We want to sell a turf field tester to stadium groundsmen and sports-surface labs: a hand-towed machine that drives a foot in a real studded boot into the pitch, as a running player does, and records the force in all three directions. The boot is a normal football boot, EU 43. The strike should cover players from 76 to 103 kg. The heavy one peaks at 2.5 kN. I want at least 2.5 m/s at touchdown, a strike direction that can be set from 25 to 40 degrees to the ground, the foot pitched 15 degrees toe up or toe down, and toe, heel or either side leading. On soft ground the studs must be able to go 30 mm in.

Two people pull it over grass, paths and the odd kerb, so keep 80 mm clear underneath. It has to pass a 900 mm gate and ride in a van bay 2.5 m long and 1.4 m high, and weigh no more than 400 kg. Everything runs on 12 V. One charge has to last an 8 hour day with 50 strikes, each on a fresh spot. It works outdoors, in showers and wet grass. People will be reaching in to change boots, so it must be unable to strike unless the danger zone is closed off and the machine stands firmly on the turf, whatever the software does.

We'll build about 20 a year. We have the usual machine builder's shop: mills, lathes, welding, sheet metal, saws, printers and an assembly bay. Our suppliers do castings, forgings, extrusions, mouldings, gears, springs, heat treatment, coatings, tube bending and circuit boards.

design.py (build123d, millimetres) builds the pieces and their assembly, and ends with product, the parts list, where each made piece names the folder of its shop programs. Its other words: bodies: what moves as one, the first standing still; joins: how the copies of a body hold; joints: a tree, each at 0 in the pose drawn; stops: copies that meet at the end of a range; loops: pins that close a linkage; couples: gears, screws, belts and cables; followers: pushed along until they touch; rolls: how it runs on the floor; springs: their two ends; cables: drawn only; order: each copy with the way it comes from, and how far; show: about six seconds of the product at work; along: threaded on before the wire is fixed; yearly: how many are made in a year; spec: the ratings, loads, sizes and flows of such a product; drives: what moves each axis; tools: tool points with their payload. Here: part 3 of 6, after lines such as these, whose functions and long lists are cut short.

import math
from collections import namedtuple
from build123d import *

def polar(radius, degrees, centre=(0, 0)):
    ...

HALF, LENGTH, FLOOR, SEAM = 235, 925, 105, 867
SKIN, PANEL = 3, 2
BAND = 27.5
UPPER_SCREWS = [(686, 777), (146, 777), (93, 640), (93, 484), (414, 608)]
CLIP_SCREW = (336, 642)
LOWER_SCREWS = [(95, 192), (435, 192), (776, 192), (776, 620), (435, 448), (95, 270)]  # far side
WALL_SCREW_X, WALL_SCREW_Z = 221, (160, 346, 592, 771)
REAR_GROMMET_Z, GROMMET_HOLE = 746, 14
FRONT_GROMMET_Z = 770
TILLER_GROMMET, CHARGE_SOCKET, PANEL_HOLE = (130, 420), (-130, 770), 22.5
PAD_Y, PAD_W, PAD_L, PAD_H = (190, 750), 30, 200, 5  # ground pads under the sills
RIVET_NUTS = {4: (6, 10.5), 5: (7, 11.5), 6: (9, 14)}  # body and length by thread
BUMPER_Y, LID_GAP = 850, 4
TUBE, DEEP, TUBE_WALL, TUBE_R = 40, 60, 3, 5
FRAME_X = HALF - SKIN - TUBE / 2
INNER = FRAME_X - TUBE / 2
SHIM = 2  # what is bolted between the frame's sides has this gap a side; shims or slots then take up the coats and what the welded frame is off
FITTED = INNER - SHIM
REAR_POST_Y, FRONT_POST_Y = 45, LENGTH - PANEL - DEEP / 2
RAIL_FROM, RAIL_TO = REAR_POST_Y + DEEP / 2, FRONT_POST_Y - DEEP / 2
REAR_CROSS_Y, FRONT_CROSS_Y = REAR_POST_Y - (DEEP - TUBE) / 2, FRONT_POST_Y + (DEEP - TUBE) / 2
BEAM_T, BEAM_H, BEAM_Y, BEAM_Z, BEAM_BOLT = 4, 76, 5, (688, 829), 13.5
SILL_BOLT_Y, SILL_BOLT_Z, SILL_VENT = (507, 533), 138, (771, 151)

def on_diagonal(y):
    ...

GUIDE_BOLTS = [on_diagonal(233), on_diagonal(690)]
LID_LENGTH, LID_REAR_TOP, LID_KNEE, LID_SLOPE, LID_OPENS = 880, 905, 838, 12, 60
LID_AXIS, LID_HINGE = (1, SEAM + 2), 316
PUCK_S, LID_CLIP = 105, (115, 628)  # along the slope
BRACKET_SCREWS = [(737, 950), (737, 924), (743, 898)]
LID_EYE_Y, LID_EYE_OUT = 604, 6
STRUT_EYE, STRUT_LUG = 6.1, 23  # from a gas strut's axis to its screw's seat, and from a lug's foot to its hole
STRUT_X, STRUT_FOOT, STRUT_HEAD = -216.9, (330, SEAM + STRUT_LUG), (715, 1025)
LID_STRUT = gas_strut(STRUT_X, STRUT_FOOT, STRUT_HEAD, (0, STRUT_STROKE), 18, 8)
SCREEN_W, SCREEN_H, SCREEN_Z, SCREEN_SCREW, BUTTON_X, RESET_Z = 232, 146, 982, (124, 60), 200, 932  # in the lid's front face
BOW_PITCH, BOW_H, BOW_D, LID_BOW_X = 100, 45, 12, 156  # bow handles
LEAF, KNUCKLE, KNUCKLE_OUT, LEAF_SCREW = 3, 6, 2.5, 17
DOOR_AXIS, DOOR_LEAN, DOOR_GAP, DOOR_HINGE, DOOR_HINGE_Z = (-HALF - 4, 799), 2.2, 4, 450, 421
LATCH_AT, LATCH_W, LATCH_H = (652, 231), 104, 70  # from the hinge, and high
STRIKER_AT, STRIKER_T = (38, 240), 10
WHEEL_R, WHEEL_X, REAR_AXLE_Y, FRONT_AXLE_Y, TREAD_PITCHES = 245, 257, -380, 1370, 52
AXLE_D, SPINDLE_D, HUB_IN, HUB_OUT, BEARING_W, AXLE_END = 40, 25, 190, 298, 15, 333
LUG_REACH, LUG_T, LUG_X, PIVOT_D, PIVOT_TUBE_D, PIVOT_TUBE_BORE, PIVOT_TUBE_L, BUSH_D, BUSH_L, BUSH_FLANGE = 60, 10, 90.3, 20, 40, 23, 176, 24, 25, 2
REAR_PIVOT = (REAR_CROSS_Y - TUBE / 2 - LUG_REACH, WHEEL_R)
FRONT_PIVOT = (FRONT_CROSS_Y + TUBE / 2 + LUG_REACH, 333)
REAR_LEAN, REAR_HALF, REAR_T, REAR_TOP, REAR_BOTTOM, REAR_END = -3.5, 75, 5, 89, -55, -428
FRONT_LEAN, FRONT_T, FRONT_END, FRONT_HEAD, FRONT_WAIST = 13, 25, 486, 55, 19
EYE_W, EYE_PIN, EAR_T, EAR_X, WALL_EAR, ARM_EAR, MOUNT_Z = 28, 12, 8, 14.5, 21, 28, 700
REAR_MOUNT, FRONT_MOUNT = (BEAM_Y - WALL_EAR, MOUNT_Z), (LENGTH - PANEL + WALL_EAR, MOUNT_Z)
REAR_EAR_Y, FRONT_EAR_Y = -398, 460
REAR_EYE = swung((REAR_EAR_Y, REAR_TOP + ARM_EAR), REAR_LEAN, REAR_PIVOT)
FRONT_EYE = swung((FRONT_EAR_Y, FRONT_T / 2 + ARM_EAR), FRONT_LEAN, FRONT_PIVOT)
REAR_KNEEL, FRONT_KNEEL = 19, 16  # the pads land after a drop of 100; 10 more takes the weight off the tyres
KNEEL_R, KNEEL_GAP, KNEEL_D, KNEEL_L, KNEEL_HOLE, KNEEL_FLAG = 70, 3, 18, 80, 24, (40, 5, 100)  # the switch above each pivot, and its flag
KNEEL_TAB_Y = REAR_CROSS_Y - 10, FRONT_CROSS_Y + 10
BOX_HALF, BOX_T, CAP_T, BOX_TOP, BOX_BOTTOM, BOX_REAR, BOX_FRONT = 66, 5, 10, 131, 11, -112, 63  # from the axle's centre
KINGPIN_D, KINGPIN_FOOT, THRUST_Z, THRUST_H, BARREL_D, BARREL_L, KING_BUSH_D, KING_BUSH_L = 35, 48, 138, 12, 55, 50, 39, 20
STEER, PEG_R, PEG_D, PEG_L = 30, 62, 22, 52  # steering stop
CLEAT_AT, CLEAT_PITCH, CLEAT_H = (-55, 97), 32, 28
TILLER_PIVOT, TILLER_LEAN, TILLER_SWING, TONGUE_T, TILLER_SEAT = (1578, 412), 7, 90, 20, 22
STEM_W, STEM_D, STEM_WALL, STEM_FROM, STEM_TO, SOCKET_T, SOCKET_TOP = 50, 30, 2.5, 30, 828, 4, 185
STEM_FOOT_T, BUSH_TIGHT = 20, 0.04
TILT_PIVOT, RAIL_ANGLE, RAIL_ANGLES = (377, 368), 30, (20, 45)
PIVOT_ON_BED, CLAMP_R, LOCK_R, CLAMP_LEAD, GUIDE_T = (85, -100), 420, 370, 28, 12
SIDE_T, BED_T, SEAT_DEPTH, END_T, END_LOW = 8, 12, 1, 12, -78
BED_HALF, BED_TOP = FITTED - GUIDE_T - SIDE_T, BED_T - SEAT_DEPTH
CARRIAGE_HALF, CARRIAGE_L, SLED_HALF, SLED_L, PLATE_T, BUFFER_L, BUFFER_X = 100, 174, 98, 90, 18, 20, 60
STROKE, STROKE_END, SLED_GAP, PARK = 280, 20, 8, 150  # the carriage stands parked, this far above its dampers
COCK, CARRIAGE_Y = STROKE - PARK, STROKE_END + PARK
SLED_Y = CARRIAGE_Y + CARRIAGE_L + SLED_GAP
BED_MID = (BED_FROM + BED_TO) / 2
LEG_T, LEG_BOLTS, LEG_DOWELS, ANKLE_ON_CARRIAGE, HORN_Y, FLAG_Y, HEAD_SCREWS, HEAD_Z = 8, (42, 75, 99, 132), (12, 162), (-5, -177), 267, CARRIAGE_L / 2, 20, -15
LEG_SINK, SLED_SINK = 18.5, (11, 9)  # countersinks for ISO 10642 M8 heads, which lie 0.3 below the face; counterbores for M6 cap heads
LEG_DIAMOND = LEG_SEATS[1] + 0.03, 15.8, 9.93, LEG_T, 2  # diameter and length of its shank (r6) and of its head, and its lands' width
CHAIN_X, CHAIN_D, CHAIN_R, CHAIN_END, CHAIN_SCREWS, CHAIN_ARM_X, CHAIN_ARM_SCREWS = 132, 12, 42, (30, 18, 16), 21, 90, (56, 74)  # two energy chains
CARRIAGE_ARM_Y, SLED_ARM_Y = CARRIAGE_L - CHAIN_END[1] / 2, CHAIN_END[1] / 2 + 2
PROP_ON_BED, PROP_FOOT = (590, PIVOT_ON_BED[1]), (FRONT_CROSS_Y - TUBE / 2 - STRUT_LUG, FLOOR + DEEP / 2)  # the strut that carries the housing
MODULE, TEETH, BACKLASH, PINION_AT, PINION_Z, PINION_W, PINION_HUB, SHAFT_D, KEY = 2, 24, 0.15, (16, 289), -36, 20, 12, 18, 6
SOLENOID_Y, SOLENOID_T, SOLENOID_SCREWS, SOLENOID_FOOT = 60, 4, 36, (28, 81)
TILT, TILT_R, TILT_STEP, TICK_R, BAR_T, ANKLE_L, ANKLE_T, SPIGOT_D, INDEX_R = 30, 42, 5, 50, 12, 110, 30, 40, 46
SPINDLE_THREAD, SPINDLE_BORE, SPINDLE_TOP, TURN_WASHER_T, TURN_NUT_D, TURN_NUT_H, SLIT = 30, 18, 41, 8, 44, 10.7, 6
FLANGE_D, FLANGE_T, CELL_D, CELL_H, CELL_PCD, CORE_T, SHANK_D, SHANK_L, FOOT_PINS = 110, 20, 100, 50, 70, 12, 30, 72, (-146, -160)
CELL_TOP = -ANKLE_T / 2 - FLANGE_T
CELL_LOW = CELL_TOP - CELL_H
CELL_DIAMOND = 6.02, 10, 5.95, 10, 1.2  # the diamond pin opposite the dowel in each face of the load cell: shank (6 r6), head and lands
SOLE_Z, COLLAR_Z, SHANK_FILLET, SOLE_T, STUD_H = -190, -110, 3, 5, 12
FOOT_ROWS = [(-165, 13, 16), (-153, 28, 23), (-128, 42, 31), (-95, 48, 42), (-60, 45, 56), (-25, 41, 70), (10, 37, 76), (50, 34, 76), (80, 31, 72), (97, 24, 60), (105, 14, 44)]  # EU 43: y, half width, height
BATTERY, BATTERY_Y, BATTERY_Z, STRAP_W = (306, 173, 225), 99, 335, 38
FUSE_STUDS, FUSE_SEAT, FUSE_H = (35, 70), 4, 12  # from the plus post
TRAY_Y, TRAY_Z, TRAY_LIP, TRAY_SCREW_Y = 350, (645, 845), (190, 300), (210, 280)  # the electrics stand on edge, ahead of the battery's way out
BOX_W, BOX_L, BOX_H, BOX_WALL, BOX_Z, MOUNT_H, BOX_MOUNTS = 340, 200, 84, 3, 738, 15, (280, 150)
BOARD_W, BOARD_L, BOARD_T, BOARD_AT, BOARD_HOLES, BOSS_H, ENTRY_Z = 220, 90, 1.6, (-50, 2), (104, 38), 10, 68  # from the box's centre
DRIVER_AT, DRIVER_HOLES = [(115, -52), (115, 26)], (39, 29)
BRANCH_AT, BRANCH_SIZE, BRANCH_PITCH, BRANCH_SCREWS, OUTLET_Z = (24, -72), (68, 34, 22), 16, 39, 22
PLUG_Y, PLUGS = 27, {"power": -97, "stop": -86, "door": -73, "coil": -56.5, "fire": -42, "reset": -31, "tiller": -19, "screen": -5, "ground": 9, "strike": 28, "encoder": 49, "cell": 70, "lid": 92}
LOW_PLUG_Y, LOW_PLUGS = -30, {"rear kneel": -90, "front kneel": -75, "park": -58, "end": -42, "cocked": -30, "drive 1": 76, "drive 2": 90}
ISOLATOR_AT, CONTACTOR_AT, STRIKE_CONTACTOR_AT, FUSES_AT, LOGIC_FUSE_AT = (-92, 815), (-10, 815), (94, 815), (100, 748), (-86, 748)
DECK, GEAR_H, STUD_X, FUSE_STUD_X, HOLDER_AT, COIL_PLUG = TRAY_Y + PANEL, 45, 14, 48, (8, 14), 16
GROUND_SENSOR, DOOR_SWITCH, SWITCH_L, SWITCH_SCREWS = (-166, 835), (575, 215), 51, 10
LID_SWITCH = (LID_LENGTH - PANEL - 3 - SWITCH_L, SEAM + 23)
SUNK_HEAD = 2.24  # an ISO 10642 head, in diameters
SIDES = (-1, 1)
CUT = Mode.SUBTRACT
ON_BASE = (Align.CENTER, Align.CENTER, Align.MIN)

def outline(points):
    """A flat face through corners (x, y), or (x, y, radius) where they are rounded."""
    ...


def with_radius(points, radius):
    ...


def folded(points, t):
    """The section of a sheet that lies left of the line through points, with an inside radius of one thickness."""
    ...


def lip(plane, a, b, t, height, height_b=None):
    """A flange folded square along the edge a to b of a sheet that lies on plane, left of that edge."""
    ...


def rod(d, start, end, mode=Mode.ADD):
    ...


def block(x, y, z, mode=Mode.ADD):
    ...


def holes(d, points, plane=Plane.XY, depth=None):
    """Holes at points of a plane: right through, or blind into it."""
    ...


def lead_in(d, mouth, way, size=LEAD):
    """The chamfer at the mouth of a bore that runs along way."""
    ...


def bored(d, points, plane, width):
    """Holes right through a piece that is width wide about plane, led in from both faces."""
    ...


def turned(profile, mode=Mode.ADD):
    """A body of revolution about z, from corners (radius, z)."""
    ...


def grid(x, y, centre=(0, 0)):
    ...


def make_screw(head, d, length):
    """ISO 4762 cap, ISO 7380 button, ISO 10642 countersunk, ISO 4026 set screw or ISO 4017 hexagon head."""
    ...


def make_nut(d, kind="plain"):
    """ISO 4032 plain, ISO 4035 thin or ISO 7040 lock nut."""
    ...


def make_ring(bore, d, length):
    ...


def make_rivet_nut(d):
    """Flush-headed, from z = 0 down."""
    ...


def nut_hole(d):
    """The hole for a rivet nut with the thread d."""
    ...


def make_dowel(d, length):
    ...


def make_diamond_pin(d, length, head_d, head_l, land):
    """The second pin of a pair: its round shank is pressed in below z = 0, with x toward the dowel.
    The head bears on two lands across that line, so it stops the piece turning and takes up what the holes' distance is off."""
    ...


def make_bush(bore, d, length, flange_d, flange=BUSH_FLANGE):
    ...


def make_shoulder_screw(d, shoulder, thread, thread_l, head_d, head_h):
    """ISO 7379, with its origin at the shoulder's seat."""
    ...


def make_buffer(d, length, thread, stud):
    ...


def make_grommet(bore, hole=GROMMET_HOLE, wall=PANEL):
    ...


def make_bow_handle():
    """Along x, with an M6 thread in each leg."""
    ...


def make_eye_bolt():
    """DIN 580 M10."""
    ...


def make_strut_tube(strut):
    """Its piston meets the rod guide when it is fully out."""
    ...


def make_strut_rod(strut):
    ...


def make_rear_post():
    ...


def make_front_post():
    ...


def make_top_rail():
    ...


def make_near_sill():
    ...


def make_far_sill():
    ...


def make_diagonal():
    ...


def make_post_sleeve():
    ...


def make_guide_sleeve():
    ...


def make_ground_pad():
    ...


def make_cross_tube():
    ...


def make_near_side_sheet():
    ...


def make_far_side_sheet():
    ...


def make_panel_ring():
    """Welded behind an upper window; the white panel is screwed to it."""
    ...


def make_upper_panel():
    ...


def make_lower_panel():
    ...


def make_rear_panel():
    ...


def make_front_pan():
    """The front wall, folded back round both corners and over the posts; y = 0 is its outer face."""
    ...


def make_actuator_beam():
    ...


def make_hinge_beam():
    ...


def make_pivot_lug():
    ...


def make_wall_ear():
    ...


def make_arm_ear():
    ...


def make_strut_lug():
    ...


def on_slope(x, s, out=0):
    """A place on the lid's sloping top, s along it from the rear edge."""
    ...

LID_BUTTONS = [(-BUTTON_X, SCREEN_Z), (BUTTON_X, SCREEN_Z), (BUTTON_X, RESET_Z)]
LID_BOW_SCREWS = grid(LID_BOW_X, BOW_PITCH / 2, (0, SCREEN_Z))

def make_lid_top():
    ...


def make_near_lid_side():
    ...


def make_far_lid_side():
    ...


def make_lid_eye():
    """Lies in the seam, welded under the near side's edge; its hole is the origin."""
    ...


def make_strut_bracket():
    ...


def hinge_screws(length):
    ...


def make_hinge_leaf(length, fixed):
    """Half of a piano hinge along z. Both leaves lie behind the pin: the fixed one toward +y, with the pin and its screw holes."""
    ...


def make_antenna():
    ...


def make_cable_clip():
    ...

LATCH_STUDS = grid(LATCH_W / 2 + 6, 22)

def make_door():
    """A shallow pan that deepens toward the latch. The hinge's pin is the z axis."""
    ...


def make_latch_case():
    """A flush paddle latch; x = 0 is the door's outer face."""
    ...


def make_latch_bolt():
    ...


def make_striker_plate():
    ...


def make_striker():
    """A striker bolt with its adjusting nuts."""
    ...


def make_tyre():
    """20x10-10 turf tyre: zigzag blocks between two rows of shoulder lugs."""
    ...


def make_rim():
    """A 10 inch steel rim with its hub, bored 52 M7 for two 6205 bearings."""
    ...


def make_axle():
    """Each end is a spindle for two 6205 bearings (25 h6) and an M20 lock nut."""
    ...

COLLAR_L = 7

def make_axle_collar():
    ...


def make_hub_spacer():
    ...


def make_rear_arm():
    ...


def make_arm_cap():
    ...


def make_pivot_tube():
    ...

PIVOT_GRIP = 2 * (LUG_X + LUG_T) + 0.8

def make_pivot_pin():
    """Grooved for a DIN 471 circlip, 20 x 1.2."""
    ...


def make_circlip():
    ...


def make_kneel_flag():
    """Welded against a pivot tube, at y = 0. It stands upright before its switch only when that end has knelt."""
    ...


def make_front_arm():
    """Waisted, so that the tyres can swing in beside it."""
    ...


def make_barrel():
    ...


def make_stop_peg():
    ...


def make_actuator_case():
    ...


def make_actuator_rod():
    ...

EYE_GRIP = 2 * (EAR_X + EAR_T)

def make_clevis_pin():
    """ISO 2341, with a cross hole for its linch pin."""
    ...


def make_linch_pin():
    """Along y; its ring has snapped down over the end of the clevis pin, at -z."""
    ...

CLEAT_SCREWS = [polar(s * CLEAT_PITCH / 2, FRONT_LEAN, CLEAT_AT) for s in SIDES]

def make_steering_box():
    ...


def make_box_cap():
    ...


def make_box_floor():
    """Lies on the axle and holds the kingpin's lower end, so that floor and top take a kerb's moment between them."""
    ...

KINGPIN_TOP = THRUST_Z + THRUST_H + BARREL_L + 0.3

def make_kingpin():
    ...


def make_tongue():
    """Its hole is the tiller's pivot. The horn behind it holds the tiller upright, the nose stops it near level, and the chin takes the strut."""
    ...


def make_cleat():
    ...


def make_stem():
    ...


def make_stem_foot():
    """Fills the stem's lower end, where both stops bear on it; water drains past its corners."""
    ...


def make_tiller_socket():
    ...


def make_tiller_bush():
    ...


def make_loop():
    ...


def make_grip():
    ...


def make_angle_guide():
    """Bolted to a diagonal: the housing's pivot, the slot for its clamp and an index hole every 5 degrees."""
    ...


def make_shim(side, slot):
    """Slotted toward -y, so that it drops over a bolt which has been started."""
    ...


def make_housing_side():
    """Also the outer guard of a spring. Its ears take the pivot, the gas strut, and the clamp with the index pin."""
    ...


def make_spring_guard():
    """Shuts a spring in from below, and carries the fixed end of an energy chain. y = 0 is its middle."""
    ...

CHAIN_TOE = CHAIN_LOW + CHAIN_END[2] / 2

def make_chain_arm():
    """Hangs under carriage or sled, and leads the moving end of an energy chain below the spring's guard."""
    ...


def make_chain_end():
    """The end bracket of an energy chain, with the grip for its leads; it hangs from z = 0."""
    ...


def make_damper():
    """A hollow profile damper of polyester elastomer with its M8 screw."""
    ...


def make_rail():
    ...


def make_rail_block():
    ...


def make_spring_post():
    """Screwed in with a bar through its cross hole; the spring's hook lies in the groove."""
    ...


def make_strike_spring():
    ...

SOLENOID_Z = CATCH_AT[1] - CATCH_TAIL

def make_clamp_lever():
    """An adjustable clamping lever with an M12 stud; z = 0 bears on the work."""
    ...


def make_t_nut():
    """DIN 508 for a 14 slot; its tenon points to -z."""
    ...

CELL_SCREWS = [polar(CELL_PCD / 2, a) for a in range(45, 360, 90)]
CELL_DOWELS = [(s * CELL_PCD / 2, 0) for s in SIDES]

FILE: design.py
def make_turn_nut():
    """A self-locking slotted nut, GUK M30x1.5. It is set once, on the bench, so that the spindle just turns."""
    with BuildPart() as nut:
        Cylinder(TURN_NUT_D / 2, TURN_NUT_H, align=ON_BASE)
        Hole(SPINDLE_THREAD / 2)
        with PolarLocations(TURN_NUT_D / 2, 4):
            Box(5, 5, TURN_NUT_H, align=ON_BASE, mode=CUT)
    return nut.part


def make_load_cell():
    with BuildPart() as cell:
        r = CELL_D / 2
        turned([(0, CELL_LOW), (r, CELL_LOW), (r, CELL_LOW + 14), (r - 2, CELL_LOW + 14), (r - 2, CELL_LOW + 18), (r, CELL_LOW + 18), (r, CELL_TOP), (0, CELL_TOP)])
        rod(14, (0, 0, CELL_TOP), (0, 0, CELL_TOP + 14))  # the lead's gland
        for z, way in (CELL_TOP, -1), (CELL_LOW, 1):
            for x, y in CELL_SCREWS:
                rod(10, (x, y, z), (x, y, z + way * 18), CUT)
            for x, y in CELL_DOWELS:
                rod(6, (x, y, z), (x, y, z + way * 10), CUT)
    return cell.part


def make_foot_core():
    under, r = CELL_LOW - CORE_T, SHANK_D / 2
    with BuildPart() as core:
        turned([(0, under - SHANK_L), (r - 1, under - SHANK_L), (r, under - SHANK_L + 1), (r, COLLAR_Z, SHANK_FILLET), (r + 7, COLLAR_Z), (r + 7, under), (CELL_D / 2, under), (CELL_D / 2, CELL_LOW), (0, CELL_LOW)])
        holes(11, CELL_SCREWS)
        bored(6, CELL_DOWELS, Plane.XY.offset(CELL_LOW - CORE_T / 2), CORE_T)
        holes(8, [(0, z) for z in FOOT_PINS], Plane.YZ)
    return core.part


def last(more=0, sole=0):
    """The foot's sections, or the boot's with more all round and a sole."""
    sections = []
    for k, (y, half, high) in enumerate(FOOT_ROWS):
        y, w, h = y + more * ((k == len(FOOT_ROWS) - 1) - (k == 0)), half + more, high + more + sole
        arch = [(w, 0), (0.97 * w, 0.3 * h), (0.72 * w, 0.74 * h), (0, h), (-0.72 * w, 0.74 * h), (-0.97 * w, 0.3 * h), (-w, 0)]
        points = [Vector(x, y, SOLE_Z - sole + z) for x, z in arch]
        sections.append(Face(Wire([Edge.make_spline(points), Edge.make_line(points[-1], points[0])])))
    return sections


def make_foot():
    with BuildPart() as foot:
        loft(last())
        turned([(0, COLLAR_Z - 45), (25, COLLAR_Z - 45), (25, COLLAR_Z), (0, COLLAR_Z)])
        rod(SHANK_D + 0.4, (0, 0, COLLAR_Z), (0, 0, CELL_LOW - CORE_T - SHANK_L - 1), CUT)
        lead_in(SHANK_D + 0.4, (0, 0, COLLAR_Z), (0, 0, -1), SHANK_FILLET)  # clears the core's fillet
        holes(17, CELL_SCREWS)  # the core's screws and their key go up through the sole
        holes(8.3, [(0, z) for z in FOOT_PINS], Plane.YZ)
    return foot.part


def make_boot():
    with BuildPart() as boot:
        loft(last(3, SOLE_T))
        for y, x in (-140, 14), (-108, 32), (-74, 34), (-38, 29), (48, 22), (82, 18):
            for s in SIDES:
                with Locations((s * x, y, SOLE_Z - SOLE_T - STUD_H)):
                    Cone(4.5, 8, STUD_H, align=ON_BASE)
        loft(last(), mode=CUT)
        extrude(Plane.YZ * outline([(-48, SOLE_Z + 110), (-30, SOLE_Z + 52, 20), (55, SOLE_Z + 50, 60), (120, SOLE_Z + 66), (120, SOLE_Z + 110)]), 60, both=True, mode=CUT)
    return boot.part


# Battery and electrics: every piece of them is inside the cabinet or in its front face

def make_battery_tray():
    y, z = BATTERY[1] / 2 + 1.5 + 2 * SKIN, -SKIN
    with BuildPart() as tray:
        extrude(Plane.YZ * folded([(-y, 22), (-y, z), (y, z), (y, 22)], SKIN), INNER, both=True)
        with BuildSketch():
            with GridLocations(BATTERY[0] + 6, 1, 2, 1):
                RectangleRounded(6, STRAP_W + 2, 2)
            with GridLocations(90, 110, 3, 2):  # vents
                Circle(15)
        extrude(amount=-SKIN, mode=CUT)
    return tray.part


BATTERY_CASE, TERMINAL = BATTERY[2] - 20, (125, 55)


def make_battery():
    with BuildPart() as battery:
        with BuildSketch():
            RectangleRounded(*BATTERY[:2], 6)
        extrude(amount=BATTERY_CASE)
        for s in SIDES:
            rod(20, (s * TERMINAL[0], TERMINAL[1], BATTERY_CASE), (s * TERMINAL[0], TERMINAL[1], BATTERY_CASE + 6))
            rod(8, (s * TERMINAL[0], TERMINAL[1], BATTERY_CASE + 6), (s * TERMINAL[0], TERMINAL[1], BATTERY_CASE - 10), CUT)
            block((s * 10, s * 130), (-62, -32), (BATTERY_CASE, BATTERY_CASE + 8))  # cell caps
    return battery.part


def make_post_holder():
    """A twin holder for terminal fuses. Its strap is bolted to the plus post, at the origin. Both studs stand in an insulating base
    and touch neither strap nor post, so the current can only go from the strap up through a fuse to the cable's lug."""
    with BuildPart() as holder:
        block((-11, FUSE_STUDS[1] + 14), (-11, 11), (0, FUSE_SEAT))
        block((FUSE_STUDS[0] - 14, FUSE_STUDS[1] + 14), (-14, 14), (-6, 0))
        for x in FUSE_STUDS:
            rod(8, (x, 0, FUSE_SEAT), (x, 0, FUSE_SEAT + FUSE_H + 14))
        Hole(4.2)
    return holder.part


def make_terminal_fuse():
    with BuildPart() as fuse:
        Box(22, 22, FUSE_H, align=ON_BASE)
        Hole(4.2)
    return fuse.part


def make_fuse_nut():
    """An M8 nut in an insulating cap."""
    with BuildPart() as nut:
        with BuildSketch():
            RegularPolygon(8.5, 6, major_radius=False)
        extrude(amount=19)
        rod(8, (0, 0, 0), (0, 0, 16), CUT)
    return nut.part


def make_charge_socket():
    """Keyed, under a screwed cap; z = 0 lies on the front pan."""
    with BuildPart() as socket:
        turned([(0, -34), (9, -34), (9, -14), (11, -14), (11, 0), (16, 0), (16, 4), (14, 4), (14, 18, 2), (0, 18)])
    return socket.part


def make_strap():
    x = BATTERY[0] / 2
    with BuildPart() as strap:
        with BuildSketch(Plane.XZ):
            with Locations((0, (BATTERY_CASE - SKIN) / 2)):
                RectangleRounded(2 * x + 3, BATTERY_CASE + SKIN + 3, 1.5)
                Rectangle(2 * x, BATTERY_CASE + SKIN, mode=CUT)
        extrude(amount=STRAP_W / 2, both=True)
        block((-25, 25), (-STRAP_W / 2 - 3, STRAP_W / 2 + 3), (BATTERY_CASE + 1.5, BATTERY_CASE + 12))  # buckle
    return strap.part


GEAR_SCREWS = [(x + s * reach, z) for (x, z), reach in ((ISOLATOR_AT, 30), (CONTACTOR_AT, 32), (STRIKE_CONTACTOR_AT, 32), (FUSES_AT, 66), (LOGIC_FUSE_AT, 18)) for s in SIDES]
MOUNT_SCREWS = grid(BOX_MOUNTS[0] / 2, BOX_MOUNTS[1] / 2, (0, BOX_Z))

def make_electrics_tray():
    """An upright wall with the control box behind it and the switchgear before it. Its two cheeks hang from the top rails."""
    (low, high), (rear, front), top = TRAY_Z, TRAY_LIP, SEAM - PANEL
    with BuildPart() as tray:
        extrude(Plane.XY.offset(low) * folded([(FITTED, rear), (FITTED, DECK), (-FITTED, DECK), (-FITTED, rear)], PANEL), top - low)
        for cut in [(front, top), (front, high), (DECK, high), (DECK, top)], [(rear, low), (TRAY_Y - 40, low), (rear, top - 50)]:
            extrude(Plane.YZ * outline(cut), FITTED, both=True, mode=CUT)
        for s in SIDES:
            cheek = Plane((s * (FITTED - PANEL), 0, 0), x_dir=(0, s, 0), z_dir=(s, 0, 0))
            add(lip(cheek, *sorted([(s * rear, top), (s * front, top)], reverse=True), PANEL, FRAME_X + 14 - FITTED + PANEL))
        with BuildSketch(Plane.XY.offset(SEAM)):
            with Locations(*[(s * FRAME_X, y) for s in SIDES for y in TRAY_SCREW_Y]):
                SlotCenterToCenter(2 * SHIM, 6.6)
        extrude(amount=PANEL, mode=CUT)
        holes(5.5, MOUNT_SCREWS, Plane.XZ)
        holes(nut_hole(4), GEAR_SCREWS, Plane.XZ)
    return tray.part


def make_rubber_mount():
    with BuildPart() as mount:
        Cylinder(10, MOUNT_H, align=ON_BASE)
        rod(5, (0, 0, MOUNT_H), (0, 0, MOUNT_H + 7))
        rod(5, (0, 0, 0), (0, 0, 7), CUT)
    return mount.part


BOARD_SCREWS = [(x, s * BOARD_HOLES[1]) for x in (-BOARD_HOLES[0], 0, BOARD_HOLES[0]) for s in SIDES]
DRIVER_SCREWS = [(x + s * DRIVER_HOLES[0], y + s * DRIVER_HOLES[1]) for x, y in DRIVER_AT for s in SIDES]
COVER_SCREWS = grid(BOX_W / 2 - 7, BOX_L / 2 - 7)
BRANCH_BOSSES = [(BRANCH_AT[0] + s * BRANCH_SCREWS, BRANCH_AT[1]) for s in SIDES]
BOSSES = [(x + BOARD_AT[0], y + BOARD_AT[1]) for x, y in BOARD_SCREWS] + DRIVER_SCREWS + BRANCH_BOSSES
ENTRIES = {name: BOARD_AT[0] + x for name, x in PLUGS.items() if name not in ("encoder", "cell")}  # in the top wall
LOW_ENTRIES = {**{name: BOARD_AT[0] + x for name, x in LOW_PLUGS.items() if "drive" not in name}, "encoder": -46, "cell": -32}
SUPPLIES = {"lift supply": FUSES_AT[0] - HOLDER_AT[0], "strike plus": 112, "strike minus": 132}
OUTLETS = {name: BRANCH_AT[0] + (k - 1.5) * BRANCH_PITCH for k, name in enumerate(["rear lift", "solenoid", "gearmotor", "front lift"])}
SIGNAL_ENTRY, POWER_ENTRY = 8.5, 12


def make_enclosure():
    """With moulded bosses and inserts, and a membrane entry for each cable."""
    with BuildPart() as box:
        with BuildSketch():
            RectangleRounded(BOX_W, BOX_L, 8)
        extrude(amount=BOX_H)
        with BuildSketch(Plane.XY.offset(BOX_WALL)):
            RectangleRounded(BOX_W - 2 * BOX_WALL, BOX_L - 2 * BOX_WALL, 5)
            with Locations(*COVER_SCREWS):
                Circle(6.5, mode=CUT)
        extrude(amount=BOX_H, mode=CUT)
        feet = grid(BOX_MOUNTS[0] / 2, BOX_MOUNTS[1] / 2)
        for places, d, high in (BOSSES, 7, BOSS_H), (feet, 12, BOSS_H - 1):
            with BuildSketch():
                with Locations(*places):
                    Circle(d / 2)
            extrude(amount=high)
        holes(3, BOSSES, Plane.XY.offset(BOSS_H), 8)
        holes(5, feet, Plane.XY.offset(8), 8)
        holes(4, COVER_SCREWS, Plane.XY.offset(BOX_H), 12)
        for d, entries in (SIGNAL_ENTRY, ENTRIES), (POWER_ENTRY, SUPPLIES):
            holes(d, [(x, ENTRY_Z) for x in entries.values()], Plane.XZ.offset(BOX_WALL - BOX_L / 2), BOX_WALL)
        for d, entries, z in (SIGNAL_ENTRY, LOW_ENTRIES, ENTRY_Z), (POWER_ENTRY, OUTLETS, OUTLET_Z):
            holes(d, [(x, z) for x in entries.values()], Plane.XZ.offset(BOX_L / 2), BOX_WALL)
    return box.part


def make_enclosure_cover():
    with BuildPart() as cover:
        with BuildSketch():
            RectangleRounded(BOX_W, BOX_L, 8)
        extrude(amount=4)
        holes(4.5, COVER_SCREWS)
    return cover.part


def make_controller_board():
    with BuildPart() as board:
        with BuildSketch():
            RectangleRounded(BOARD_W, BOARD_L, 3)
            with Locations(*BOARD_SCREWS):
                Circle(1.6, mode=CUT)
        extrude(amount=BOARD_T)
    return board.part


def make_driver():
    with BuildPart() as driver:
        Box(90, 70, 3, align=ON_BASE)
        block((-32, 32), (-24, 24), (3, 20))  # heat sink
        for x in range(-24, 25, 8):
            block((x - 2, x + 2), (-12, 12), (10, 20), CUT)
        holes(3.4, [(s * DRIVER_HOLES[0], s * DRIVER_HOLES[1]) for s in SIDES])
    return driver.part


def make_branch_fuses():
    """A blade fuse between each driver channel and its lead."""
    w, deep, high = BRANCH_SIZE
    with BuildPart() as fuses:
        Box(2 * BRANCH_SCREWS + 8, 12, 3, align=ON_BASE)
        Box(w, deep, high, align=ON_BASE)
        for x in OUTLETS.values():
            block((x - BRANCH_AT[0] - 2.5, x - BRANCH_AT[0] + 2.5), (-15, 4), (high, high + 8))
        holes(3.4, [(s * BRANCH_SCREWS, 0) for s in SIDES])
    return fuses.part


def make_switchgear(w, screws, studs, ways=()):
    """A contactor, isolator or fuse block: a case on a screwed foot, with an insulating cap on each terminal stud."""
    with BuildPart() as unit:
        Box(2 * screws + 12, 50, 4, align=ON_BASE)
        with BuildSketch():
            RectangleRounded(w, 50, 4)
        extrude(amount=GEAR_H)
        for s in SIDES:
            rod(8, (s * studs, 0, GEAR_H), (s * studs, 0, GEAR_H + 13))
            rod(18, (s * studs, 0, GEAR_H + 12), (s * studs, 0, GEAR_H + 22))
        for x, y, high in ways:  # fuse holders, the coil's plug or the isolator's key
            block((x - 4, x + 4), (y - 8, y + 8), (GEAR_H, GEAR_H + high))
        holes(4.5, [(s * screws, 0) for s in SIDES])
    return unit.part


def make_fuse_holder():
    with BuildPart() as holder:
        Box(48, 20, 4, align=ON_BASE)
        Box(26, 16, 18, align=ON_BASE)
        holes(4.5, [(s * 18, 0) for s in SIDES])
    return holder.part


def make_screen():
    """A sealed panel computer; z = 0 lies on the lid's face."""
    with BuildPart() as screen:
        with BuildSketch():
            RectangleRounded(SCREEN_W + 32, SCREEN_H + 24, 8)
        extrude(amount=9)
        block((-108, 108), (-68, 68), (8, 9), CUT)
        with BuildSketch():
            RectangleRounded(SCREEN_W, SCREEN_H, 3)
        extrude(amount=-38)
        holes(4, grid(*SCREEN_SCREW), Plane.XY.offset(7.5), 7.5)
    return screen.part


def make_button(mushroom):
    with BuildPart() as button:
        head = [(15, 12), (8, 12), (8, 18), (20, 18), (20, 28, 6), (0, 31)] if mushroom else [(15, 8), (11, 8), (11, 11, 1), (0, 11)]
        turned([(0, -42), (9, -42), (9, -14), (11, -14), (11, 0), (15, 0), *head])
    return button.part


def make_barrel_sensor(d, length):
    with BuildPart() as sensor:
        turned([(0, 0), (d / 2, 0), (d / 2, length - 8), (d / 2 - 1.5, length - 8), (d / 2 - 1.5, length), (0, length)])
    return sensor.part


def make_sensor_bracket():
    """Holds the door switch above the near sill. x = 0 lies on the sill."""
    (y, z), rear, low = DOOR_SWITCH, SILL_BOLT_Y[0] - 20, FLOOR + 10
    with BuildPart() as bracket:
        extrude(Plane.YZ * outline(with_radius([(rear, low), (y + 22, low), (y + 22, z + 16), (y - 22, z + 16), (rear, FLOOR + DEEP)], 6)), PANEL)
        holes(9, [(b, SILL_BOLT_Z) for b in SILL_BOLT_Y], Plane.YZ)
        holes(4.5, [(y + s * SWITCH_SCREWS, z) for s in SIDES], Plane.YZ)
    return bracket.part


def make_sensor_tab():
    """Holds the ground sensor ahead of the foot's reach; its hole is the origin."""
    sill = -INNER - GROUND_SENSOR[0]
    with BuildPart() as tab:
        extrude(outline([(sill, -20), (20, -20, 8), (20, 20, 8), (sill, 20)]), SKIN)
        Hole(18.5 / 2)
    return tab.part


def make_kneel_tab():
    """Stands on a cross tube and holds a kneel switch; its hole is the origin."""
    foot = DEEP / 2 - KNEEL_R
    with BuildPart() as tab:
        extrude(Plane.XZ * outline([(-20, foot), (20, foot), (20, 15, 8), (-20, 15, 8)]), SKIN / 2, both=True)
        holes(KNEEL_D + 0.5, [(0, 0)], Plane.XZ)
    return tab.part


def make_guard_switch():
    """One senses the door and one the lid, each with its end at -x."""
    with BuildPart() as switch:
        block((-SWITCH_L, 0), (-16, 16), (-10, 10))
        holes(4, [(s * SWITCH_SCREWS, 0) for s in SIDES], Plane.YZ, 9)
    return switch.part


def make_switch_tab():
    """Stands on the far top rail; z = 0 is the lid switch's axis."""
    low = SEAM - LID_SWITCH[1]
    with BuildPart() as tab:
        extrude(Plane.XZ * outline([(-15, low), (15, low), (18, -10), (18, 10, 4), (-18, 10, 4), (-18, -10)]), SKIN)
        holes(4.5, [(s * SWITCH_SCREWS, 0) for s in SIDES], Plane.XZ)
    return tab.part


def make_encoder_head():
    with BuildPart() as head:
        block((0, 12), (-17, 17), (-9, 11.5))
        holes(3.4, [(s * HEAD_SCREWS / 2, 0) for s in SIDES], Plane.YZ)
    return head.part


def make_encoder_tape():
    with BuildPart() as tape:
        block((1, 11), (-35, STROKE + 25), (-1.7, 0))
    return tape.part


# Where the links stand

X, Y, Z = Vector(1, 0, 0), Vector(0, 1, 0), Vector(0, 0, 1)


def at(point, up=Z, x=None):
    """A place at point with its z axis along up."""
    return Plane(point, x_dir=x, z_dir=up).location


def aimed(x, start, end):
    """A strut's or actuator's place at start, pointing at end in the side view, with its +y side uppermost."""
    way = Vector(0, end[0] - start[0], end[1] - start[1])
    return at((x, *start), way, -X if way.Y > 0 else X)


def strut_places(strut):
    """Those of a gas strut's tube and rod."""
    place = aimed(strut.x, strut.base, strut.tip)
    return place, place * Pos(0, 0, math.dist(strut.base, strut.tip))


REAR_ARM = Location((0, *REAR_PIVOT), (REAR_LEAN, 0, 0))
FRONT_ARM = Location((0, *FRONT_PIVOT), (FRONT_LEAN, 0, 0))
STEERING = Pos(0, FRONT_AXLE_Y, WHEEL_R)
TILLER = Location((0, *TILLER_PIVOT), (TILLER_LEAN, 0, 0))
DOOR = Location((*DOOR_AXIS, 0), (0, 0, -DOOR_LEAN))
LATCH = DOOR * Pos(KNUCKLE_OUT - LEAF / 2 - PANEL, -LATCH_AT[0], LATCH_AT[1])
LID_PIN = at((0, *LID_AXIS), -X, Y)
WHEELS = [at((s * WHEEL_X, y, WHEEL_R), s * X, s * Y) for y in (REAR_AXLE_Y, FRONT_AXLE_Y) for s in SIDES]
ACTUATORS = [(REAR_MOUNT, REAR_EYE), (FRONT_MOUNT, FRONT_EYE)]
EYES = [REAR_MOUNT, REAR_EYE, FRONT_MOUNT, FRONT_EYE]
HOUSING = Location((0, *TILT_PIVOT), (RAIL_ANGLE, 0, 0)) * Pos(0, -PIVOT_ON_BED[0], -PIVOT_ON_BED[1])
CARRIAGE, SLED = HOUSING * Pos(0, CARRIAGE_Y, 0), HOUSING * Pos(0, SLED_Y, 0)
ANKLE = Pos((CARRIAGE * Pos(0, *ANKLE_ON_CARRIAGE)).position)
ENCLOSURE = at((0, TRAY_Y - MOUNT_H, BOX_Z), -Y, X)
ON_DECK = lambda x, z, out=0: at((x, DECK + out, z), Y, X)
BOARD = ENCLOSURE * Pos(*BOARD_AT, BOSS_H)
FRONT_FACE = lambda x, z, out=0: at((x, LID_LENGTH + out, z), Y, -X)
BEAM_BOLTS = [(s, z + k * BEAM_BOLT) for s in SIDES for z in BEAM_Z for k in SIDES]
PIVOTS = [REAR_PIVOT, FRONT_PIVOT]
KNEEL_FLAGS = [Location((0, *p), (-way * swing, 0, 0)) * at((0, -way * PIVOT_TUBE_D / 2, 0), Z, -way * X) for way, p, swing in zip(SIDES, PIVOTS, (REAR_KNEEL, FRONT_KNEEL))]
KNEEL_TABS = [(0, y, z + KNEEL_R) for y, (_, z) in zip(KNEEL_TAB_Y, PIVOTS)]
KNEEL_SWITCHES = [at((0, y - way * (PIVOT_TUBE_D / 2 + KNEEL_FLAG[1] + KNEEL_GAP), z + KNEEL_R), -way * Y) for way, (y, z) in zip(SIDES, PIVOTS)]
LEG_SEAT = CARRIAGE_HALF + LEG_T - (LEG_SINK - SUNK_HEAD * 8) / 2
RECESS = HALF - SKIN + PANEL
DRIVE = HOUSING * Pos(*PINION_AT, PINION_Z)
SOLENOID = SLED * at((0, SOLENOID_Y + SOLENOID_T, SOLENOID_Z), Y, X)
SEATS = [HUB_IN - WHEEL_X, HUB_OUT - BEARING_W - WHEEL_X]
TERMINALS = [(s * TERMINAL[0], BATTERY_Y + TERMINAL[1]) for s in SIDES]
TERMINAL_Z = BATTERY_Z + BATTERY_CASE + 6
FUSE_PLACES = [(TERMINALS[0][0] + x, TERMINALS[0][1]) for x in FUSE_STUDS]
FUSE_Z = TERMINAL_Z + FUSE_SEAT
GUARDS = [HOUSING * at((0, BED_MID, 0), Z, s * X) for s in SIDES]
CHAIN_ARMS = [SLED * at((0, SLED_ARM_Y, 0), Z, -X), CARRIAGE * Pos(0, CARRIAGE_ARM_Y, 0)]
CHAIN_ENDS = [(place * Pos(CHAIN_X, 0, z), t) for places, z, t in ((GUARDS, END_LOW - PANEL, PANEL), (CHAIN_ARMS, CHAIN_TOE, SKIN)) for place in places]

if __name__ == "__main__":
    rear_post, front_post, top_rail, diagonal, cross_tube = make_rear_post(), make_front_post(), make_top_rail(), make_diagonal(), make_cross_tube()
    panel_ring, upper_panel, pivot_lug, wall_ear, arm_ear = make_panel_ring(), make_upper_panel(), make_pivot_lug(), make_wall_ear(), make_arm_ear()
    tyre, rim, axle, hub_spacer, collar = make_tyre(), make_rim(), make_axle(), make_hub_spacer(), make_axle_collar()
    inner_ring, outer_ring = make_ring(SPINDLE_D, 33.6, BEARING_W), make_ring(34.2, 52, BEARING_W)
    pivot_tube, pivot_pin, pivot_bush, circlip = make_pivot_tube(), make_pivot_pin(), make_bush(PIVOT_D + 0.03, BUSH_D + BUSH_TIGHT, BUSH_L, 32), make_circlip()
    case, ram, clevis_pin, linch_pin = make_actuator_case(), make_actuator_rod(), make_clevis_pin(), make_linch_pin()
    king_bush, cleat, tiller_bush, loop, grip = make_ring(KINGPIN_D + 0.03, KING_BUSH_D + BUSH_TIGHT, KING_BUSH_L), make_cleat(), make_tiller_bush(), make_loop(), make_grip()
    angle_guide, housing_side, rail, rail_block, leg_screw = make_angle_guide(), make_housing_side(), make_rail(), make_rail_block(), make_screw("sunk", 8, 25)
    spring_post, spring, clamp_lever, guard_switch = make_spring_post(), make_strike_spring(), make_clamp_lever(), make_guard_switch()
    post_sleeve, guide_sleeve, guide_shim, beam_shim, leg_dowel = make_post_sleeve(), make_guide_sleeve(), make_shim(36, 11), make_shim(25, 9), make_dowel(10, 20)
    kneel_tab, kneel_flag, kneel_switch, contactor = make_kneel_tab(), make_kneel_flag(), make_barrel_sensor(KNEEL_D, KNEEL_L), make_switchgear(52, 32, STUD_X, [(0, -COIL_PLUG, 12)])
    buffer, pad, clip, mount, driver = make_buffer(25, BUFFER_L, 6, 10), make_ground_pad(), make_cable_clip(), make_rubber_mount(), make_driver()
    bumper, dowel, grommet, switch = make_ring(5, 25, LID_GAP), make_dowel(6, 20), make_grommet(9.2), make_barrel_sensor(12, 50)
    tilt_bush, tilt_pivot, strut_screw = make_bush(PIVOT_D + 0.03, BUSH_D + BUSH_TIGHT, SIDE_T - 0.2, 30), make_shoulder_screw(PIVOT_D - 0.03, 10.25, 16, GUIDE_T - 0.5, 30, 14), make_shoulder_screw(8, 12.2, 6, 9.5, 13, 5.5)
    t_nut, washer_12 = make_t_nut(), make_ring(13, 24, 2.5)
    strut_lug, bow, eye_bolt, damper, push_button = make_strut_lug(), make_bow_handle(), make_eye_bolt(), make_damper(), make_button(False)
    spring_guard, chain_arm, chain_end, terminal_fuse, fuse_nut = make_spring_guard(), make_chain_arm(), make_chain_end(), make_terminal_fuse(), make_fuse_nut()
    ankle_pivot, rack_dowel = make_shoulder_screw(11.98, LEG_T + BAR_T + 0.25, 10, 16, 18, 9), make_dowel(6, 40)
    leg_diamond, cell_diamond = make_diamond_pin(*LEG_DIAMOND), make_diamond_pin(*CELL_DIAMOND)
    cap = {(d, l): make_screw("cap", d, l) for d, l in [(3, 8), (3, 10), (3, 20), (4, 8), (4, 10), (4, 12), (6, 16), (6, 20), (6, 25), (6, 40), (8, 20), (8, 35), (8, 65), (8, 70), (10, 25), (12, 240)]}
    button = {(d, l): make_screw("button", d, l) for d, l in [(4, 8), (4, 10), (5, 8), (5, 10), (5, 12), (6, 12), (6, 16), (6, 20), (6, 45), (8, 55), (8, 65), (10, 55)]}
    sunk, rivet_nut = {l: make_screw("sunk", 4, l) for l in (8, 12)}, {d: make_rivet_nut(d) for d in RIVET_NUTS}
    foot_pin = make_dowel(8, 60)
    nut, lock_nut = {d: make_nut(d) for d in (4, 5)}, {d: make_nut(d, "lock") for d in (6, 8, 12, 20)}
    switch_nut, thin_nut, sensor_nut, button_nut = make_nut(12, "thin"), make_nut(16, "thin"), make_nut(18, "ring"), make_nut(22, "ring")
    assembly = Compound(children=[
        *[Pos(s * FRAME_X, REAR_POST_Y, FLOOR) * rear_post for s in SIDES],  # Rear post
        *[Pos(s * FRAME_X, FRONT_POST_Y, FLOOR) * front_post for s in SIDES],  # Front post
        at((-FRAME_X, RAIL_FROM, FLOOR + DEEP / 2), Y, X) * make_near_sill(),  # Near sill-1
        at((FRAME_X, RAIL_FROM, FLOOR + DEEP / 2), Y, X) * make_far_sill(),  # Far sill-1
        *[at((s * FRAME_X, RAIL_FROM, SEAM - TUBE / 2), Y, X) * top_rail for s in SIDES],  # Top rail
        *[at((s * FRAME_X, *on_diagonal(RAIL_FROM)), (0, *polar(1, BAND)), X) * diagonal for s in SIDES],  # Diagonal
        at((-INNER, REAR_CROSS_Y, REAR_PIVOT[1]), X, Y) * cross_tube,  # Cross tube-1
        *[at((-INNER, FRONT_CROSS_Y, z), X, Y) * cross_tube for z in (FRONT_PIVOT[1], MOUNT_Z, SEAM - DEEP / 2, PROP_FOOT[1])],  # Cross tube
        *[at((s * INNER, REAR_POST_Y, z), s * X) * post_sleeve for s, z in BEAM_BOLTS],  # Post sleeve
        *[at((-INNER, y, SILL_BOLT_Z), -X) * post_sleeve for y in SILL_BOLT_Y],  # Post sleeve
        *[at((s * INNER, *p), s * X) * guide_sleeve for s in SIDES for p in GUIDE_BOLTS],  # Guide sleeve
        Pos(-HALF, 0, 0) * make_near_side_sheet(),  # Near side sheet-1
        Pos(HALF, 0, 0) * make_far_side_sheet(),  # Far side sheet-1
        *[Pos(s * (HALF - 1.5 * SKIN), 0, 0) * panel_ring for s in SIDES],  # Panel ring
        *[at((s * (LUG_X + LUG_T / 2), *p), way * Y, X) * pivot_lug for way, p in zip(SIDES, PIVOTS) for s in SIDES],  # Pivot lug
        *[at((s * (EAR_X + EAR_T / 2), *p), way * Y, X) * wall_ear for way, p in zip(SIDES, (REAR_MOUNT, FRONT_MOUNT)) for s in SIDES],  # Wall ear
        Pos(STRUT_X + STRUT_EYE + LUG_T / 2, *STRUT_FOOT) * strut_lug,  # Strut lug-1
        at((BED_HALF + LUG_T / 2, *PROP_FOOT), -Y, X) * strut_lug,  # Strut lug-2
        Pos(*GROUND_SENSOR, FLOOR + 10) * make_sensor_tab(),  # Sensor tab-1
        *[Pos(p) * kneel_tab for p in KNEEL_TABS],  # Kneel tab
        at((-HALF, *SILL_VENT), -X) * button[4, 8],  # Vent screw-1
        Pos(0, BATTERY_Y, BATTERY_Z) * make_battery_tray(),  # Battery tray-1
        Pos(0, BEAM_Y, BEAM_Z[0]) * make_actuator_beam(),  # Actuator beam-1
        Pos(0, BEAM_Y, BEAM_Z[1]) * make_hinge_beam(),  # Hinge beam-1
        *[at((s * HALF, REAR_POST_Y, z), s * X) * button[8, 65] for s, z in BEAM_BOLTS],  # Beam bolt
        *[at((s * FITTED, REAR_POST_Y, z), s * X, -s * Z) * beam_shim for s, z in BEAM_BOLTS],  # Beam shim
        *[at((s * (FITTED - BEAM_T), REAR_POST_Y, z), -s * X) * lock_nut[8] for s, z in BEAM_BOLTS],  # Beam nut
        *[Pos(s * FRAME_X, y, FLOOR) * pad for s in SIDES for y in PAD_Y],  # Ground pad
        make_rear_panel(),  # Rear panel-1
        Pos(0, LENGTH, 0) * make_front_pan(),  # Front pan-1
        *[at((s * WALL_SCREW_X, 0, z), -Y) * button[5, 12] for s in SIDES for z in WALL_SCREW_Z],  # Rear screw
        *[at((s * WALL_SCREW_X, PANEL, z), -Y) * rivet_nut[5] for s in SIDES for z in WALL_SCREW_Z],  # Rear nut
        *[at((s * FRAME_X, LENGTH, z), Y) * button[5, 12] for s in SIDES for z in WALL_SCREW_Z],  # Front screw
        *[at((s * FRAME_X, LENGTH - PANEL, z), Y) * rivet_nut[5] for s in SIDES for z in WALL_SCREW_Z],  # Front nut
        *[at((0, y, z), way) * grommet for y, z, way in ((0, REAR_GROMMET_Z, -Y), (LENGTH, FRONT_GROMMET_Z, Y))],  # Grommet
        at((TILLER_GROMMET[0], LENGTH, TILLER_GROMMET[1]), Y) * make_grommet(4.2),  # Tiller grommet-1
        at((CHARGE_SOCKET[0], LENGTH, CHARGE_SOCKET[1]), Y) * make_charge_socket(),  # Charge socket-1
        at((CHARGE_SOCKET[0], LENGTH - PANEL, CHARGE_SOCKET[1]), -Y) * button_nut,  # Socket nut-1
        *[Pos(s * (RECESS - PANEL / 2), 0, 0) * upper_panel for s in SIDES],  # Upper panel
        *[at((s * RECESS, *p), s * X) * button[5, 12] for s in SIDES for p in UPPER_SCREWS],  # Upper screw
        *[at((s * (RECESS - PANEL), *p), s * X) * rivet_nut[5] for s in SIDES for p in UPPER_SCREWS],  # Upper nut
        Pos(HALF, 0, 0) * make_lower_panel(),  # Lower panel-1
        *[at((HALF + PANEL, *p), X) * button[5, 12] for p in LOWER_SCREWS],  # Lower screw
        *[at((HALF, *p), X) * rivet_nut[5] for p in LOWER_SCREWS],  # Lower nut
        *[at((s * (RECESS - PANEL), *CLIP_SCREW), -s * X, Y) * clip for s in SIDES],  # Side clip
        *[at((s * RECESS, *CLIP_SCREW), s * X) * button[5, 10] for s in SIDES],  # Side clip screw
        *[at((s * (RECESS - PANEL - 1.5), *CLIP_SCREW), -s * X) * nut[5] for s in SIDES],  # Side clip nut
        *[Pos(s * (HALF - 7), BUMPER_Y, SEAM) * bumper for s in SIDES],  # Lid bumper

        make_lid_top(),  # Lid top-1
        Pos(-HALF, 0, 0) * make_near_lid_side(),  # Near lid side-1
        Pos(HALF - PANEL, 0, 0) * make_far_lid_side(),  # Far lid side-1
        Pos(-HALF - LID_EYE_OUT, LID_EYE_Y, SEAM + LID_GAP) * make_lid_eye(),  # Lid eye-1
        LID_PIN * make_hinge_leaf(LID_HINGE, True),  # Lid hinge-1
        LID_PIN * make_hinge_leaf(LID_HINGE, False),  # Lid leaf-1
        *[at((x, PANEL, LID_AXIS[1] - LEAF_SCREW), -Y) * sunk[8] for x in hinge_screws(LID_HINGE)],  # Lid hinge screw
        Pos(PANEL - HALF, 0, 0) * make_strut_bracket(),  # Strut bracket-1
        *[at((-HALF, *p), -X) * button[4, 10] for p in BRACKET_SCREWS],  # Bracket screw

        strut_places(LID_STRUT)[0] * make_strut_tube(LID_STRUT),  # Strut tube-1
        strut_places(LID_STRUT)[1] * make_strut_rod(LID_STRUT),  # Strut rod-1
        *[at((STRUT_X + s * STRUT_EYE, *p), -s * X) * strut_screw for s, p in ((1, STRUT_FOOT), (-1, STRUT_HEAD))],  # Strut screw
        on_slope(0, PUCK_S) * make_antenna(),  # Antenna-1
        on_slope(0, PUCK_S, -PANEL - 8) * thin_nut,  # Antenna nut-1
        *[on_slope(s * LID_CLIP[0], LID_CLIP[1], -PANEL) * at((0, 0, 0), -Z, -s * X) * clip for s in SIDES],  # Lid clip
        *[on_slope(s * LID_CLIP[0], LID_CLIP[1]) * button[5, 10] for s in SIDES],  # Lid clip screw
        *[on_slope(s * LID_CLIP[0], LID_CLIP[1], -PANEL - 1.5) * Rot(180, 0, 30) * nut[5] for s in SIDES],  # Lid clip nut
        FRONT_FACE(0, SCREEN_Z) * make_screen(),  # Screen-1
        *[at((x, LID_LENGTH - PANEL, z), -Y) * cap[4, 8] for x, z in grid(*SCREEN_SCREW, (0, SCREEN_Z))],  # Screen screw
        FRONT_FACE(*LID_BUTTONS[0]) * make_button(True),  # Stop button-1
        FRONT_FACE(*LID_BUTTONS[1]) * push_button,  # Fire button-1
        FRONT_FACE(*LID_BUTTONS[2]) * push_button,  # Reset button-1
        *[FRONT_FACE(*p, -PANEL - 4) * button_nut for p in LID_BUTTONS],  # Button nut
        *[at((s * LID_BOW_X, LID_LENGTH, SCREEN_Z), Y, Z) * bow for s in SIDES],  # Lid handle
        *[at((x, LID_LENGTH - PANEL, z), -Y) * button[6, 12] for x, z in LID_BOW_SCREWS],  # Lid handle screw

        DOOR * make_door(),  # Door-1
        Pos(*DOOR_AXIS, DOOR_HINGE_Z) * make_hinge_leaf(DOOR_HINGE, True),  # Door hinge-1
        DOOR * Pos(0, 0, DOOR_HINGE_Z) * make_hinge_leaf(DOOR_HINGE, False),  # Door leaf-1
        *[at((-HALF - LEAF, DOOR_AXIS[1] + LEAF_SCREW, DOOR_HINGE_Z + z), -X) * sunk[12] for z in hinge_screws(DOOR_HINGE)],  # Door hinge screw
        *[at((-HALF, DOOR_AXIS[1] + LEAF_SCREW, DOOR_HINGE_Z + z), -X) * rivet_nut[4] for z in hinge_screws(DOOR_HINGE)],  # Door hinge nut
        LATCH * make_latch_case(),  # Latch case-1
        LATCH * make_latch_bolt(),  # Latch bolt-1
        *[LATCH * at((PANEL, *p), X) * nut[4] for p in LATCH_STUDS],  # Latch nut
        Pos(-HALF, *STRIKER_AT) * make_striker_plate(),  # Striker plate-1
        at((-HALF - STRIKER_T, *STRIKER_AT), -X) * make_striker(),  # Striker-1

        REAR_ARM * make_rear_arm(),  # Rear arm-1
        REAR_ARM * Pos(0, REAR_END, (REAR_TOP + REAR_BOTTOM) / 2) * make_arm_cap(),  # Arm cap-1
        FRONT_ARM * make_front_arm(),  # Front arm-1
        *[REAR_ARM * Pos(s * (EAR_X + EAR_T / 2), REAR_EAR_Y, REAR_TOP + ARM_EAR) * arm_ear for s in SIDES],  # Arm ear
        *[FRONT_ARM * Pos(s * (EAR_X + EAR_T / 2), FRONT_EAR_Y, FRONT_T / 2 + ARM_EAR) * arm_ear for s in SIDES],  # Arm ear
        at((-PIVOT_TUBE_L / 2, *REAR_PIVOT), X) * pivot_tube,  # Rear pivot tube-1
        at((-PIVOT_TUBE_L / 2, *FRONT_PIVOT), X) * pivot_tube,  # Front pivot tube-1
        KNEEL_FLAGS[0] * kneel_flag,  # Rear flag-1
        KNEEL_FLAGS[1] * kneel_flag,  # Front flag-1
        *[at((s * PIVOT_TUBE_L / 2, *p), s * X) * pivot_bush for p in PIVOTS for s in SIDES],  # Pivot bush
        *[at((-LUG_X - LUG_T, *p), -X) * pivot_pin for p in PIVOTS],  # Pivot pin
        *[at((PIVOT_GRIP - LUG_X - LUG_T + 0.05, *p), X, Y) * circlip for p in PIVOTS],  # Circlip
        *[aimed(0, a, b) * case for a, b in ACTUATORS],  # Actuator case
        *[aimed(0, a, b) * Pos(0, 0, math.dist(a, b)) * ram for a, b in ACTUATORS],  # Actuator rod
        *[at((s * EYE_GRIP / 2, *p), s * X, s * Y) * clevis_pin for s, p in zip((1, -1, -1, -1), EYES)],  # Clevis pin
        *[at((-s * (EYE_GRIP / 2 + 2.5), *p), s * X, s * Y) * linch_pin for s, p in zip((1, -1, -1, -1), EYES)],  # Linch pin
        *[at((0, y, WHEEL_R), X) * axle for y in (REAR_AXLE_Y, FRONT_AXLE_Y)],  # Axle
        *[w * tyre for w in WHEELS],  # Tyre
        *[w * rim for w in WHEELS],  # Rim
        *[w * Pos(0, 0, z) * inner_ring for w in WHEELS for z in SEATS],  # Inner ring
        *[w * Pos(0, 0, z) * outer_ring for w in WHEELS for z in SEATS],  # Outer ring
        *[w * Pos(0, 0, SEATS[0] + BEARING_W) * hub_spacer for w in WHEELS],  # Hub spacer
        *[w * Pos(0, 0, HUB_OUT - WHEEL_X) * collar for w in WHEELS],  # Axle collar
        *[w * Pos(0, 0, HUB_OUT + COLLAR_L - WHEEL_X) * lock_nut[20] for w in WHEELS],  # Wheel nut

        STEERING * Pos(0, 0, THRUST_Z + THRUST_H) * make_barrel(),  # Barrel-1
        STEERING * Pos(0, -PEG_R, BOX_TOP - BOX_T - 1) * make_stop_peg(),  # Stop peg-1
        *[STEERING * Pos(0, 0, THRUST_Z + THRUST_H + z) * king_bush for z in (1, BARREL_L - KING_BUSH_L - 1)],  # Kingpin bush
        STEERING * Pos(0, 0, THRUST_Z) * make_ring(KINGPIN_D, 52, THRUST_H / 2 - 0.02),  # Thrust race-1
        STEERING * Pos(0, 0, THRUST_Z + THRUST_H / 2) * make_ring(KINGPIN_D + 2, 52, THRUST_H / 2),  # Thrust seat-1
        STEERING * make_kingpin(),  # Kingpin-1
        STEERING * Pos(0, 0, KINGPIN_TOP) * make_ring(21, 50, 4),  # Kingpin washer-1
        STEERING * Pos(0, 0, KINGPIN_TOP + 4) * lock_nut[20],  # Kingpin nut-1
        STEERING * make_steering_box(),  # Steering box-1
        STEERING * Pos(0, BOX_FRONT, 0) * make_box_cap(),  # Box cap-1
        STEERING * Pos(0, 0, AXLE_D / 2) * make_box_floor(),  # Box floor-1
        Pos(0, *TILLER_PIVOT) * make_tongue(),  # Tongue-1
        *[STEERING * at((s * BOX_HALF, *CLEAT_AT), s * X, (0, *polar(1, FRONT_LEAN))) * cleat for s in SIDES],  # Cleat
        *[STEERING * at((s * (BOX_HALF + CLEAT_H), *p), s * X) * button[6, 45] for s in SIDES for p in CLEAT_SCREWS],  # Cleat screw
        *[STEERING * at((s * (BOX_HALF - BOX_T), *p), -s * X) * lock_nut[6] for s in SIDES for p in CLEAT_SCREWS],  # Cleat nut
        *[TILLER * at((s * TONGUE_T / 2, 0, 0), s * X) * tiller_bush for s in SIDES],  # Tiller bush
        TILLER * make_tiller_socket(),  # Tiller socket-1
        TILLER * make_stem(),  # Stem-1
        TILLER * Pos(0, 0, STEM_FROM) * make_stem_foot(),  # Stem foot-1
        *[TILLER * Rot(0, 0, a) * loop for a in (180, 0)],  # Loop
        *[TILLER * Rot(0, 0, a) * grip for a in (180, 0)],  # Grip
